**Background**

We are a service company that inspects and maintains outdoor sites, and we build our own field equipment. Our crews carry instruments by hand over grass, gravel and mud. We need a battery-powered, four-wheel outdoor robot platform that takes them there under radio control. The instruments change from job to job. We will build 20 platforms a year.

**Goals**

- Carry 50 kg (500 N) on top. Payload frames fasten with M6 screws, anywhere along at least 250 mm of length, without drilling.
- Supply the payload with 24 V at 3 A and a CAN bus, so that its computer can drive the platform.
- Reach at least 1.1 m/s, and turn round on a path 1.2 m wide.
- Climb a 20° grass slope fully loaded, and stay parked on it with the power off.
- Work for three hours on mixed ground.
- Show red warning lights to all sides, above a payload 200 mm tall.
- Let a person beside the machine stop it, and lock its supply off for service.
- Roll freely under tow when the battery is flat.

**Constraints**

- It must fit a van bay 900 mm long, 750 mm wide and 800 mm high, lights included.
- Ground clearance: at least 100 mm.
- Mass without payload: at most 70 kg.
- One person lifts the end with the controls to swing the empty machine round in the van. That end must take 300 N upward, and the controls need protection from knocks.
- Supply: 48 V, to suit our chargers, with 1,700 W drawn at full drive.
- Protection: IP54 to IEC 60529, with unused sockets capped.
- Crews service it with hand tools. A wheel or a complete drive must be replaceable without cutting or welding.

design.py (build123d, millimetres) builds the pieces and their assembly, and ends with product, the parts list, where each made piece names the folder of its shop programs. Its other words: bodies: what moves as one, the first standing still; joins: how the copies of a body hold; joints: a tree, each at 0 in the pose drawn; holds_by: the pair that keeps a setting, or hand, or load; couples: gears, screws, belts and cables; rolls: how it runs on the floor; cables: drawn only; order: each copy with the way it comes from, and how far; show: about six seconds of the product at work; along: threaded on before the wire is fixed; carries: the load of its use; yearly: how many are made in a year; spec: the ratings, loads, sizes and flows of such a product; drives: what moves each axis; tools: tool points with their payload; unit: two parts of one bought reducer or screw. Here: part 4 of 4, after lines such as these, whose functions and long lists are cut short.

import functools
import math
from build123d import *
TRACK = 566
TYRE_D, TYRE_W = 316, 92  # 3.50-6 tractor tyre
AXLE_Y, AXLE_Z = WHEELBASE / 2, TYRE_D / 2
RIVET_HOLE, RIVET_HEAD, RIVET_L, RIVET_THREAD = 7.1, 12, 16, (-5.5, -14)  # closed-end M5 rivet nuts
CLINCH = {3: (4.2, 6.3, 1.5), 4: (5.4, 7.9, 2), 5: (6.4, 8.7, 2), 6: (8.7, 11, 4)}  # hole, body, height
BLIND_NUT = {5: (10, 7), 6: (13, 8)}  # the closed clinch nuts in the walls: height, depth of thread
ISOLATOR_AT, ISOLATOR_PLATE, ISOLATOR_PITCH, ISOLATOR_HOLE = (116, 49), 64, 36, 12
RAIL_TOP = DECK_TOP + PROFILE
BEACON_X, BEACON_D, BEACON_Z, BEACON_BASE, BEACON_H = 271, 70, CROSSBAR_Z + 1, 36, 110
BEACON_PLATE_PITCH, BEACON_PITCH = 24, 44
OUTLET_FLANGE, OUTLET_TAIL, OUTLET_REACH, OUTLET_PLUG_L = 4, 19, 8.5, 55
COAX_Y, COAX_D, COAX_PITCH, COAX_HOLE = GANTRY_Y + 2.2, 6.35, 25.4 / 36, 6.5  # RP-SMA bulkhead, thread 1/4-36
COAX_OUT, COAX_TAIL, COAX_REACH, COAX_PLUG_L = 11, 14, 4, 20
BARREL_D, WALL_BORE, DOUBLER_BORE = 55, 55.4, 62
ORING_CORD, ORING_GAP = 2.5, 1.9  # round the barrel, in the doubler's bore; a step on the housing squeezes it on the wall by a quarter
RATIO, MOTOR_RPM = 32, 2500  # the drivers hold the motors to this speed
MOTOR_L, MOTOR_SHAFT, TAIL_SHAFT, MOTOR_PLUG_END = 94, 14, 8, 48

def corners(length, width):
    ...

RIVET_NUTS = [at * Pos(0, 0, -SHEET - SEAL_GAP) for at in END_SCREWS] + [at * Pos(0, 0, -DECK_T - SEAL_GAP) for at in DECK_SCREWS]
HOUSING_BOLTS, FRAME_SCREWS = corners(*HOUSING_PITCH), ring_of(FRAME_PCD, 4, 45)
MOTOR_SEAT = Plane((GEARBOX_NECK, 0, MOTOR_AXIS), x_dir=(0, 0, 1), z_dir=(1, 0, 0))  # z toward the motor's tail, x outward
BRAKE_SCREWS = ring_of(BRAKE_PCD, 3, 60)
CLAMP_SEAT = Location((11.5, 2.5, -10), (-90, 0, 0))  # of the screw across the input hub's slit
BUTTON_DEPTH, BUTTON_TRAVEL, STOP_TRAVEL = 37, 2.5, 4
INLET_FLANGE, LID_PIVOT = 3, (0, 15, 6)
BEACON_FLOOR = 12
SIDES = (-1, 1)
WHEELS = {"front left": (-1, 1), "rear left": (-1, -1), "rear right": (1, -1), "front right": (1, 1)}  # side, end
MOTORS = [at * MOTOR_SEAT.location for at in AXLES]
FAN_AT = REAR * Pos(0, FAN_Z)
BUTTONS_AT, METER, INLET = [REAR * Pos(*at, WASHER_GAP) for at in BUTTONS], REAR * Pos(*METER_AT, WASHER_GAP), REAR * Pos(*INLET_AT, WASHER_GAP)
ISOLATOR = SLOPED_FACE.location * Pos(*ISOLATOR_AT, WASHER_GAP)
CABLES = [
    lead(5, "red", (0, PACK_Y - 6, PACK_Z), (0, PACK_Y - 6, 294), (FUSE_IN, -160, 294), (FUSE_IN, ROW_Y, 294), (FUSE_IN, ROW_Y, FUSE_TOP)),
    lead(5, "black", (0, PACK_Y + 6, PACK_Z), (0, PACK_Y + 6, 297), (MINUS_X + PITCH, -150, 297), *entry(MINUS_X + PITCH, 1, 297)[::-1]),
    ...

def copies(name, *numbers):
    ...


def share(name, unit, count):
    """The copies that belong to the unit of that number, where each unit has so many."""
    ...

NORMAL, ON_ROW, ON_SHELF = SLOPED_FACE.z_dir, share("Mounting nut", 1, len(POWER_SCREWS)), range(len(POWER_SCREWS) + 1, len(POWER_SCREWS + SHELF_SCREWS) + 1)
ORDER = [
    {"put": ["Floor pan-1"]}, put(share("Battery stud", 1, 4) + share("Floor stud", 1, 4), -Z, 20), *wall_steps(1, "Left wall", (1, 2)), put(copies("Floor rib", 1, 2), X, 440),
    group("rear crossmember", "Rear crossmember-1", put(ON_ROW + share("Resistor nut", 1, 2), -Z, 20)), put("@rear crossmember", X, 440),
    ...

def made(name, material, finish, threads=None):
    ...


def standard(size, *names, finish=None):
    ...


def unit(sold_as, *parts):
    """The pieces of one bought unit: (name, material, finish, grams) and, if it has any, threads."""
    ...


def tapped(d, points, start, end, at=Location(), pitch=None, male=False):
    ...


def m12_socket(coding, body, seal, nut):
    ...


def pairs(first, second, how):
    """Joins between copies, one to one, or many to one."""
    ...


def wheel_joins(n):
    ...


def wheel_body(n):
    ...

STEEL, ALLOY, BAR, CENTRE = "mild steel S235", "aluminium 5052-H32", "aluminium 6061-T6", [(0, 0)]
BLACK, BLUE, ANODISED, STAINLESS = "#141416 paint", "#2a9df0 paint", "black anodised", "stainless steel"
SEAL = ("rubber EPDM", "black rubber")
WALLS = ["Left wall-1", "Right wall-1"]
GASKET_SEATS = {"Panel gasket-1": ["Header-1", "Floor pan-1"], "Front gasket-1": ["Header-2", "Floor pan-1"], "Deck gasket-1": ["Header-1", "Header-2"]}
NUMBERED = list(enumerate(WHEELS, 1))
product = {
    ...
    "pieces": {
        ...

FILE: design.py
        **made("Guard side", STEEL, BLUE), **made("Guard bar", STEEL, BLUE), **made("Guard rod", STEEL, BLUE), **made("Guard post", STEEL, BLUE),
        **made("Rail", "aluminium 6063-T6", ANODISED), **made("Upright", "aluminium 6063-T6", ANODISED),
        **made("Crossbar", "aluminium 6063-T6", ANODISED), **made("Top angle", "aluminium 6063-T6", "aluminium"),
        **made("Beacon plate", STEEL, BLACK), **made("Beacon bracket", "PA12", "black plastic"), **made("Cooler", BAR, "anodised aluminium"),
        **made("Bearing housing", BAR, "anodised aluminium"), **made("Axle", "steel C45", "zinc steel"),
        **made("Inner spacer", "free-cutting steel 11SMnPb30", "steel"), **made("Outer spacer", BAR, "aluminium"),
        **made("Wheel hub", "steel C45", "zinc steel"), **made("End washer", "stainless steel 303", STAINLESS),
        **made("Centre disc", "acetal (POM)", "#1c1d20 plastic"),
        **made("Battery tray", ALLOY, "aluminium"), **made("Battery strap", ALLOY, "aluminium"), **made("Battery pad", "foam", "black foam"),
        **made("Electronics plate", ALLOY, "aluminium"), **made("Controller board", "FR4", "green"), **made("Floor rib", STEEL, BLACK),

        **unit("pneumatic tractor tyre 3.50-6 with inner tube, 316 x 92, 120 kg", ("Tyre", "rubber NR", "black rubber", 1300), ("Inner tube", "butyl rubber", "black rubber", 200)),
        **unit("half of a split steel rim 2.50-6, four holes on 76", ("Rim half", "mild steel S235", "#c9ccd4 paint", 450)),
        **standard("BEARING 6005", "Bearing outer ring", "Bearing inner ring"), **standard(f"ORING {BARREL_D}x{ORING_CORD}", "Housing O-ring"),
        **unit("rotary shaft seal 30 x 40 x 7, type AS, nbr", ("Lip seal", "rubber", "black rubber", 8)),
        **unit("bore circlip DIN 472 47 x 1.75, groove 49.5 x 1.85", ("Bore circlip", "spring steel", "blackened spring steel", 6.5)),
        **unit("shaft circlip DIN 471 25 x 1.2, groove 23.9 x 1.3", ("Axle circlip", "spring steel", "blackened spring steel", 1.9)),
        **unit("parallel key DIN6885 A 6 x 6 x 25, steel C45", ("Hub key", "steel C45", "bright steel", 6.7)),
        **unit("parallel key DIN6885 A 2 x 2 x 8, steel C45", ("Brake key", "steel C45", "bright steel", 0.2)),
        **unit("right-angle planetary gearbox, 60 square flange, 32:1, 44 N m rated, 70 peak, splined shaft DIN 5480 W 16 x 0.8",
               ("Gearbox case", "aluminium", "aluminium", 1000, tapped(5, FRAME_SCREWS, 0, -11, MOTOR_SEAT.location)),
               ("Gearbox output", "steel", "steel", 380), ("Gearbox input", "steel", "steel", 120, tapped(4, CENTRE, -3, -14, CLAMP_SEAT))),
        **unit("brushless motor 48 V 400 W, 3000 rpm, 1.27 N m, 60 flange, tail shaft, with thermistor",
               ("Motor stator", "steel", "black paint", 920, tapped(3, BRAKE_SCREWS, MOTOR_L, MOTOR_L - 10)), ("Motor rotor", "steel", "steel", 380)),
        **unit("spring-applied brake 1 N m, 24 V, bore 8, 56 x 29", ("Brake body", "mild steel S235", "zinc steel", 305), ("Brake disc", "steel hub, aluminium disc with linings", "black linings", 25)),
        **unit("Hall encoder kit 5 V, two channels and commutation tracks, bore 8", ("Encoder reader", "PBT-GF30", "black plastic", 20), ("Encoder magnet", "ferrite", "dark grey", 8)),
        **unit("dual-channel brushless motor driver 20 to 60 V, 2 x 20 A, CAN, with enable input, temperature reading and brake chopper", ("Motor driver", "aluminium", "dark grey paint", 230), ("Driver plugs", "PA6", "green plastic", 30)),
        **unit("aluminium-housed braking resistor 10 ohm 100 W, with thermal switch, IP65", ("Braking resistor", "aluminium", "aluminium", 200)),
        **unit("lithium-ion battery pack 48 V 30 Ah, 13S6P, 40 A, with BMS protection and thermistor", ("Battery", "cells in a PVC sleeve", "#2458b0 plastic", 6500)),
        **unit("DIN rail TS35 x 7.5, 140 long", ("Terminal rail", "mild steel S235", "zinc steel", 49)),
        **unit("fuse terminal for DIN rail with 5 x 20 fuse, 80 V DC, 0.25, 1 or 5 A", ("Fuse terminal", "PA6", "grey plastic", 16)),
        **unit("relay module for DIN rail, coil 24 V 0.5 W, one make contact 2 A 60 V DC, terminals 4 mm2", ("Precharge relay", "PA6", "grey plastic", 40)),
        **unit("distribution terminal block for DIN rail, 6 x 6 mm2, 57 A, red", ("Plus terminal", "PA6", "red plastic", 45)),
        **unit("distribution terminal block for DIN rail, 6 x 6 mm2, 57 A, blue", ("Minus terminal", "PA6", "blue plastic", 45)),
        **unit("end stop for DIN rail", ("End stop", "PA6", "dark grey plastic", 7)),
        **unit("aluminium-housed resistor 100 ohm 25 W", ("Precharge resistor", "aluminium", "gold", 14)),
        **unit("sealed DC contactor 50 A 100 V, coil 24 V 5 W, with stud boots", ("Contactor", "PA6-GF30", "black plastic", 130)),
        **unit("MIDI fuse holder with fuse 40 A 58 V, with stud boots", ("Main fuse", "PA6-GF30", "black plastic", 50)),
        **unit("blade fuse holder with fuse 10 A 58 V, with stud boots", ("Charge fuse", "PA6-GF30", "black plastic", 22)),
        **unit("isolated DC-DC converter 36 to 60 V in, 24 V 6 A out, potted", ("Converter", "aluminium", "aluminium", 250)),
        **unit("radio receiver 2.4 GHz 5 V, serial output with failsafe, coax socket", ("Radio receiver", "ABS", "black plastic", 18)),
        **unit("low-profile antenna 2.4 GHz for screwing on metal, IP67", ("Antenna", "ASA", "black plastic", 30)),
        **unit("RP-SMA bulkhead socket with seal and nut, IP67", ("Antenna socket", "nickel brass", "nickel", 5, tapped(COAX_D, CENTRE, 0, COAX_OUT, pitch=COAX_PITCH, male=True)),
               ("Antenna seal", *SEAL, 0.05), ("Antenna nut", "nickel brass", "nickel", 0.8, tapped(COAX_D, CENTRE, 0, 2, pitch=COAX_PITCH))),
        **unit("RP-SMA cable plug for RG316, IP67", ("Antenna plug", "nickel brass", "nickel", 4, tapped(COAX_D, CENTRE, 0, COAX_REACH + 0.5, pitch=COAX_PITCH))),
        **unit("push-in one-way drain valve for a 10 mm hole", ("Drain valve", *SEAL, 0.7)),
        **unit("self-adhesive cable holder, nylon", ("Cable holder", "PA6", "white plastic", 3)),
        **m12_socket("A-coded, 3 contacts", "Beacon socket", "Socket seal", "Socket nut"), **m12_socket("A-coded, 5 contacts", "Payload socket", "Payload seal", "Payload nut"),
        **m12_socket("B-coded, 5 contacts", "Release socket", "Release seal", "Release nut"),
        **unit("screw cap for an M12 socket, IP67", ("Socket cap", "PA66", "black plastic", 2, tapped(12, CENTRE, 0, OUTLET_REACH, pitch=1, male=True))),
        **unit("M12 cable plug, A-coded, 3 pins, with gland for a cable of 4 to 6.5, 4 A, IP67", ("Beacon plug", "PA66", "black plastic", 23, tapped(12, CENTRE, 0, OUTLET_REACH, pitch=1, male=True))),
        **unit("stainless latching push-button switch 19 mm with plug, 24 V 5 A, IP65", ("Button body", "stainless steel 304", STAINLESS, 22, tapped(19, CENTRE, 0, -16, pitch=1, male=True)),
               ("Button cap", "stainless steel 304", STAINLESS, 3.6), ("Button seal", *SEAL, 0.1), ("Button nut", "nickel brass", "nickel", 4.2, tapped(19, CENTRE, 0, 3, pitch=1))),
        **unit("latching emergency stop switch 22 mm, red mushroom head 40 mm on a yellow collar, twist to release, with plug, 24 V 5 A, IP65",
               ("Stop body", "PA6", "yellow plastic", 30, tapped(22, CENTRE, 0, -16, pitch=1, male=True)), ("Stop head", "PA6", "red plastic", 12),
               ("Stop seal", *SEAL, 0.8), ("Stop nut", "PA6", "black plastic", 1, tapped(22, CENTRE, 0, 3, pitch=1))),

        **unit("axial fan with brushless motor, 80 x 80 x 25, 24 V 2 W, 64 m3/h, IP55", ("Fan frame", "PBT-GF30", "black plastic", 44), ("Fan rotor", "PBT-GF30", "black plastic", 30)),
        **unit("push-on splash filter for 80 mm fan, IP54", ("Fan filter", "ABS", "black plastic", 14), ("Fan mat", "foam", "black foam", 1)),
        **unit("rubber gasket for 80 mm fan", ("Fan gasket", *SEAL, 1.3)),
        **unit("wire finger guard for 80 mm fan, chrome", ("Fan guard", "steel wire", "chrome", 14)),
        **unit("snap-in battery meter 48 V with LED display", ("Meter case", "ABS", "black plastic", 22), ("Meter window", "PC", "#3a0d0d plastic", 1), ("Meter seal", *SEAL, 0.3)),
        **unit("round DC charging socket 60 V 10 A, keyed, touch-proof, 2 power and 2 pilot female contacts, with spring lid",
               ("Charging inlet", "PA6", "black plastic", 16), ("Inlet lid", "PA6", "black plastic", 4), ("Inlet seal", *SEAL, 0.4)),
        **unit("rotary isolator switch 63 A 60 V DC, padlock handle, plate 64 x 64", ("Isolator plate", "PC", "#f7b512 plastic", 25), ("Isolator knob", "PA6", "#dc1630 plastic", 25),
               ("Isolator seal", *SEAL, 2.7), ("Isolator body", "PA6", "dark grey plastic", 150, tapped(4, corners(ISOLATOR_PITCH, ISOLATOR_PITCH), 0, -11))),
        **unit("LED beacon 70 mm, red, 24 V 2 W, IP65", ("Beacon base", "ABS", "#221c20 plastic", 60, tapped(4, [(0, s * BEACON_PITCH / 2) for s in SIDES], 0, BEACON_FLOOR - 2)),
               ("Beacon lamp", "FR4", "white plastic", 20), ("Beacon dome", "PC", "#f2101c plastic", 36)),
        **unit("die-cast corner bracket 28 x 28 for profile 30", ("Foot bracket", "aluminium A380", "aluminium", 20)),
        **unit("end cap for profile 30 x 30, slot 8", ("End cap", "PA6", "black plastic", 4)),
        **unit("hammer nut for profile 30, slot 8, M6, steel", ("Hammer nut", "mild steel", "zinc steel", 3.2, tapped(6, CENTRE, 1.6, -4.2))),
        **unit("closed-end rivet nut M5 with a seal under its head, head 12 x 2, sheet 0.5-3, steel", ("Rivet nut", "zinc steel", "zinc steel", 3.5, tapped(5, CENTRE, *RIVET_THREAD))),
        **unit("hex flange bolt M8 x 20, class 8.8, zinc plated, DIN 6921", ("Housing bolt", "steel, class 8.8", "zinc steel", 17.1, tapped(8, CENTRE, -2.5, -20, male=True))),
        **unit("self-centring bonded seal M8, 8.7 x 14 x 1, nitrile, 400 bar", ("Housing seal ring", "zinc steel", "zinc steel", 0.51), ("Housing seal lip", "rubber", "black rubber", 0.036)),
        **unit("closed self-clinching nut M5, 10 high, steel", ("Cooler nut", "zinc steel", "zinc steel", 3.6, tapped(5, CENTRE, -0.9, BLIND_NUT[5][1]))),
        **unit("closed self-clinching nut M6, 13 high, steel", ("Bumper nut", "zinc steel", "zinc steel", 8, tapped(6, CENTRE, -0.9, BLIND_NUT[6][1]))),
        **unit("self-clinching nut M6, 4 high, steel", ("Guard nut", "zinc steel", "zinc steel", 2.3, tapped(6, CENTRE, -0.9, CLINCH[6][2]))),
        **standard("CLINCH M3", "Resistor nut"), **standard("CLINCH M4", "Mounting nut", "Filter nut"), **standard("STUD M5x16", "Battery stud", "Floor stud"),
        **standard("STANDOFF M3x10", "Board standoff"), **standard("STANDOFF M4x12", "Plate standoff"),
        **standard("ISO10511 M3", "Inlet nut"), **standard("ISO10511 M4", "Fan nut"), **standard("ISO7040 M5", "Strap nut", "Floor nut"), **standard("ISO7040 M6", "Rim clamp nut"),
        **standard("ISO4762 M3x10", "Driver screw"), **standard("ISO4762 M3x40", "Brake screw"), **standard("ISO4762 M4x10", "Clamp screw"), **standard("ISO4762 M5x16", "Gearbox screw", "Motor screw"),
        **standard("ISO4762 M6x10", "Rim bolt", finish="zinc steel"), **standard("ISO4762 M6x14", "Rim clamp bolt", finish="zinc steel"),
        **standard("ISO7089 M5", "Cooler washer", finish=STAINLESS), **standard("ISO7089 M8", "Disc washer", finish=STAINLESS),
        **{name: piece for size, names in {
            "M3x6": ["Board screw", "Resistor screw"], "M3x12": ["Inlet screw"], "M4x10": ["Mounting screw", "Standoff screw", "Filter screw"], "M4x12": ["Ear screw", "Beacon screw"],
            "M4x14": ["Isolator screw"], "M4x16": ["Fan screw"], "M5x12": ["Cooler screw"], "M5x16": ["Panel screw"], "M5x18": ["Deck screw"], "M6x10": ["Angle screw", "Antenna screw"],
            "M6x12": ["Bumper screw", "Guard screw", "Rail screw", "Foot screw", "Plate screw"], "M8x25": ["Axle screw"],
        }.items() for name, piece in standard(f"ISO7380 {size}", *names, finish=STAINLESS).items()},
    },
    "bodies": {
        "frame": ["Floor pan-1"],
        **{f"{name} wheel": wheel_body(n) for n, name in NUMBERED},
        **{f"{name} rotor": [f"{part}-{n}" for part in ("Motor rotor", "Gearbox input", "Clamp screw", "Brake key", "Brake disc", "Encoder magnet")] for n, name in NUMBERED},
        "stop head": ["Stop head-1"], **{f"button {n}": [f"Button cap-{n}"] for n in range(1, 4)},
        "fan rotor": ["Fan rotor-1"], "isolator knob": ["Isolator knob-1"], "inlet lid": ["Inlet lid-1"],
    },
    "joins": [
        # The tub's seams are MIG-welded all along from inside, but under the doublers from below; the deck's ribs are TIG stitch-welded, and the welds stop 50 short of their ends, where the deck bends most
        *pairs(share("Deck rib", 1, 4), "Deck-1", "weld"),
        *[[part, wall, "weld"] for part in ("Floor pan-1", "Header-1", "Header-2", "Rear crossmember-1", "Front crossmember-1") for wall in WALLS],
        *[[rib, seat, "weld"] for rib in copies("Floor rib", 1, 2) for seat in ["Floor pan-1", *WALLS]],
        *pairs(copies("Bumper bracket", 1, 2), "Bumper tube-1", "weld"), *pairs(copies("Bumper plug", 1, 2), "Bumper tube-1", "glue"),
        *[[part, bar, "weld"] for part in share("Guard side", 1, 2) + share("Guard post", 1, 2) for bar in ("Guard bar-1", "Guard rod-1")],
        *[join for n in (1, 2) for join in pairs(share("Guard nut", n, 2), f"Bumper bracket-{n}", "press")],
        *[join for n, _ in NUMBERED for join in wheel_joins(n)],
        *[[f"Rivet nut-{n}", WALLS[at.position.X > 0], "crimp"] for n, at in enumerate(RIVET_NUTS, 1)],
        *[join for n, wall in enumerate(WALLS, 1) for join in pairs(share("Cooler nut", n, 4) + share("Bumper nut", n, 3), wall, "press") + pairs(share("Cable holder", n, 3), wall, "glue")],
        *pairs(share("Battery stud", 1, 4) + share("Floor stud", 1, 4), "Floor pan-1", "press"), *pairs(share("Drain valve", 1, 4), "Floor pan-1", "snap"),
        *pairs(ON_ROW + share("Resistor nut", 1, 2), "Rear crossmember-1", "press"), *pairs(share("Filter nut", 1, 2), "Front panel-1", "press"),
        *pairs(share("Plate standoff", 1, 4), "Front crossmember-1", "press"), *pairs(share("Board standoff", 1, 6) + copies("Mounting nut", *ON_SHELF), "Electronics plate-1", "press"),
        *pairs(share("Battery pad", 1, 4), ["Battery tray-1", "Battery tray-1", "Battery strap-1", "Battery strap-2"], "glue"),
        *[[gasket, seat, "glue"] for gasket, seats in GASKET_SEATS.items() for seat in seats + WALLS],
        *pairs(share("Fuse terminal", 1, 3) + share("End stop", 1, 2) + ["Precharge relay-1", "Plus terminal-1", "Minus terminal-1"], "Terminal rail-1", "snap"),
        *pairs(share("End cap", 1, 6), [bar for bar in ("Rail-1", "Rail-2", "Crossbar-1") for _ in SIDES], "press"),
        ["Meter case-1", "Control panel-1", "snap"], ["Fan filter-1", "Fan frame-1", "press"],
        ["Meter window-1", "Meter case-1", "glue"], *pairs(copies("Beacon lamp", 1, 2), copies("Beacon base", 1, 2), "glue"),
        # Each screw without a locknut is set with medium thread locker, but for those of the covers and those in plastic; no join says so
    ],
    "joints": [
        *[{"name": name, "type": "hinge", "on": "frame", "moves": f"{name} wheel", "at": [s * TRACK / 2, e * AXLE_Y, AXLE_Z], "axis": [-1, 0, 0]} for name, (s, e) in WHEELS.items()],
        *[{"name": f"{name} motor", "type": "hinge", "on": "frame", "moves": f"{name} rotor", "at": list(at.position), "axis": [0, 1, 0]} for name, at in zip(WHEELS, MOTORS)],
        *[{"name": name, "type": "slide", "on": "frame", "moves": f"button {n}", "at": list(at.position), "axis": [0, 1, 0], "range": [0, BUTTON_TRAVEL], "holds_by": [f"Button cap-{n}", f"Button body-{n}"]}
          for n, (name, at) in enumerate(zip(("mode button", "power button", "beacon button"), BUTTONS_AT[1:]), 1)],
        {"name": "stop button", "type": "slide", "on": "frame", "moves": "stop head", "at": list(BUTTONS_AT[0].position), "axis": [0, 1, 0], "range": [0, STOP_TRAVEL], "holds_by": ["Stop head-1", "Stop body-1"]},
        {"name": "fan", "type": "hinge", "on": "frame", "moves": "fan rotor", "at": list(FAN_AT.position), "axis": [0, 1, 0]},
        {"name": "isolator", "type": "hinge", "on": "frame", "moves": "isolator knob", "at": list(ISOLATOR.position), "axis": list(NORMAL), "range": [0, 90], "holds_by": ["Isolator knob-1", "Isolator body-1"]},
        {"name": "inlet lid", "type": "hinge", "on": "frame", "moves": "inlet lid", "at": list((INLET * Pos(*LID_PIVOT)).position), "axis": [-1, 0, 0], "range": [0, 100], "holds_by": ["Inlet lid-1", "Charging inlet-1"]},
    ],
    "couples": [{"follows": f"{name} motor", "drive": name, "ratio": RATIO * math.prod(WHEELS[name]), "between": [f"Gearbox input-{n}", f"Gearbox output-{n}"], "unit": True} for n, name in NUMBERED],
    "drives": [{"joint": name, "by": [f"Motor stator-{n}", f"Motor rotor-{n}"], "rated": 34, "peak": 60, "speed": round(6 * MOTOR_RPM / RATIO), "brake": True} for n, name in NUMBERED]
    + [{"joint": "fan", "by": ["Fan frame-1", "Fan rotor-1"], "rated": 0.003, "peak": 0.006, "speed": 18000}],
    # It also curves and spins on the spot, by unequal speeds of its two sides; only straight rolling is stated
    "rolls": {"along": [0, 1, 0], "wheels": [[name, f"Tyre-{n}"] for n, name in NUMBERED]},
    "tools": [{"on": "Deck-1", "at": [0, 0, RAIL_TOP], "payload_kg": 50}],
    "carries": [{"on": ["Rail-1", "Rail-2"], "newtons": 500}],
    "cables": CABLES,
    "order": ORDER,
    "show": [{"light": True, "seconds": 0.5}, {"move": {"roll": 1000, "fan": 1440}, "seconds": 2.5}, {"move": {"roll": -400, "fan": 2880}, "seconds": 2.5}, {"move": {"roll": 0, "fan": 3600}, "seconds": 1}],
    # It takes 1,700 W with all four motors at their rating; the three hours are at the mean 300 W of mixed ground and the payload's full 72 W
    "spec": {"size": [TRACK + TYRE_W, 805, BEACON_Z + BEACON_H], "grams": 66000, "volts": 48, "watts": 1700, "ip": 54, "run_hours": 3,
             "loads": [{"joint": name, "newton_metres": 60} for name in WHEELS] + [{"on": "Deck-1", "newtons": 500}, {"on": "Bumper tube-1", "newtons": 300, "way": [0, 0, 1]}, {"on": "Guard bar-1", "newtons": 300, "way": [0, 0, 1]}]},
}
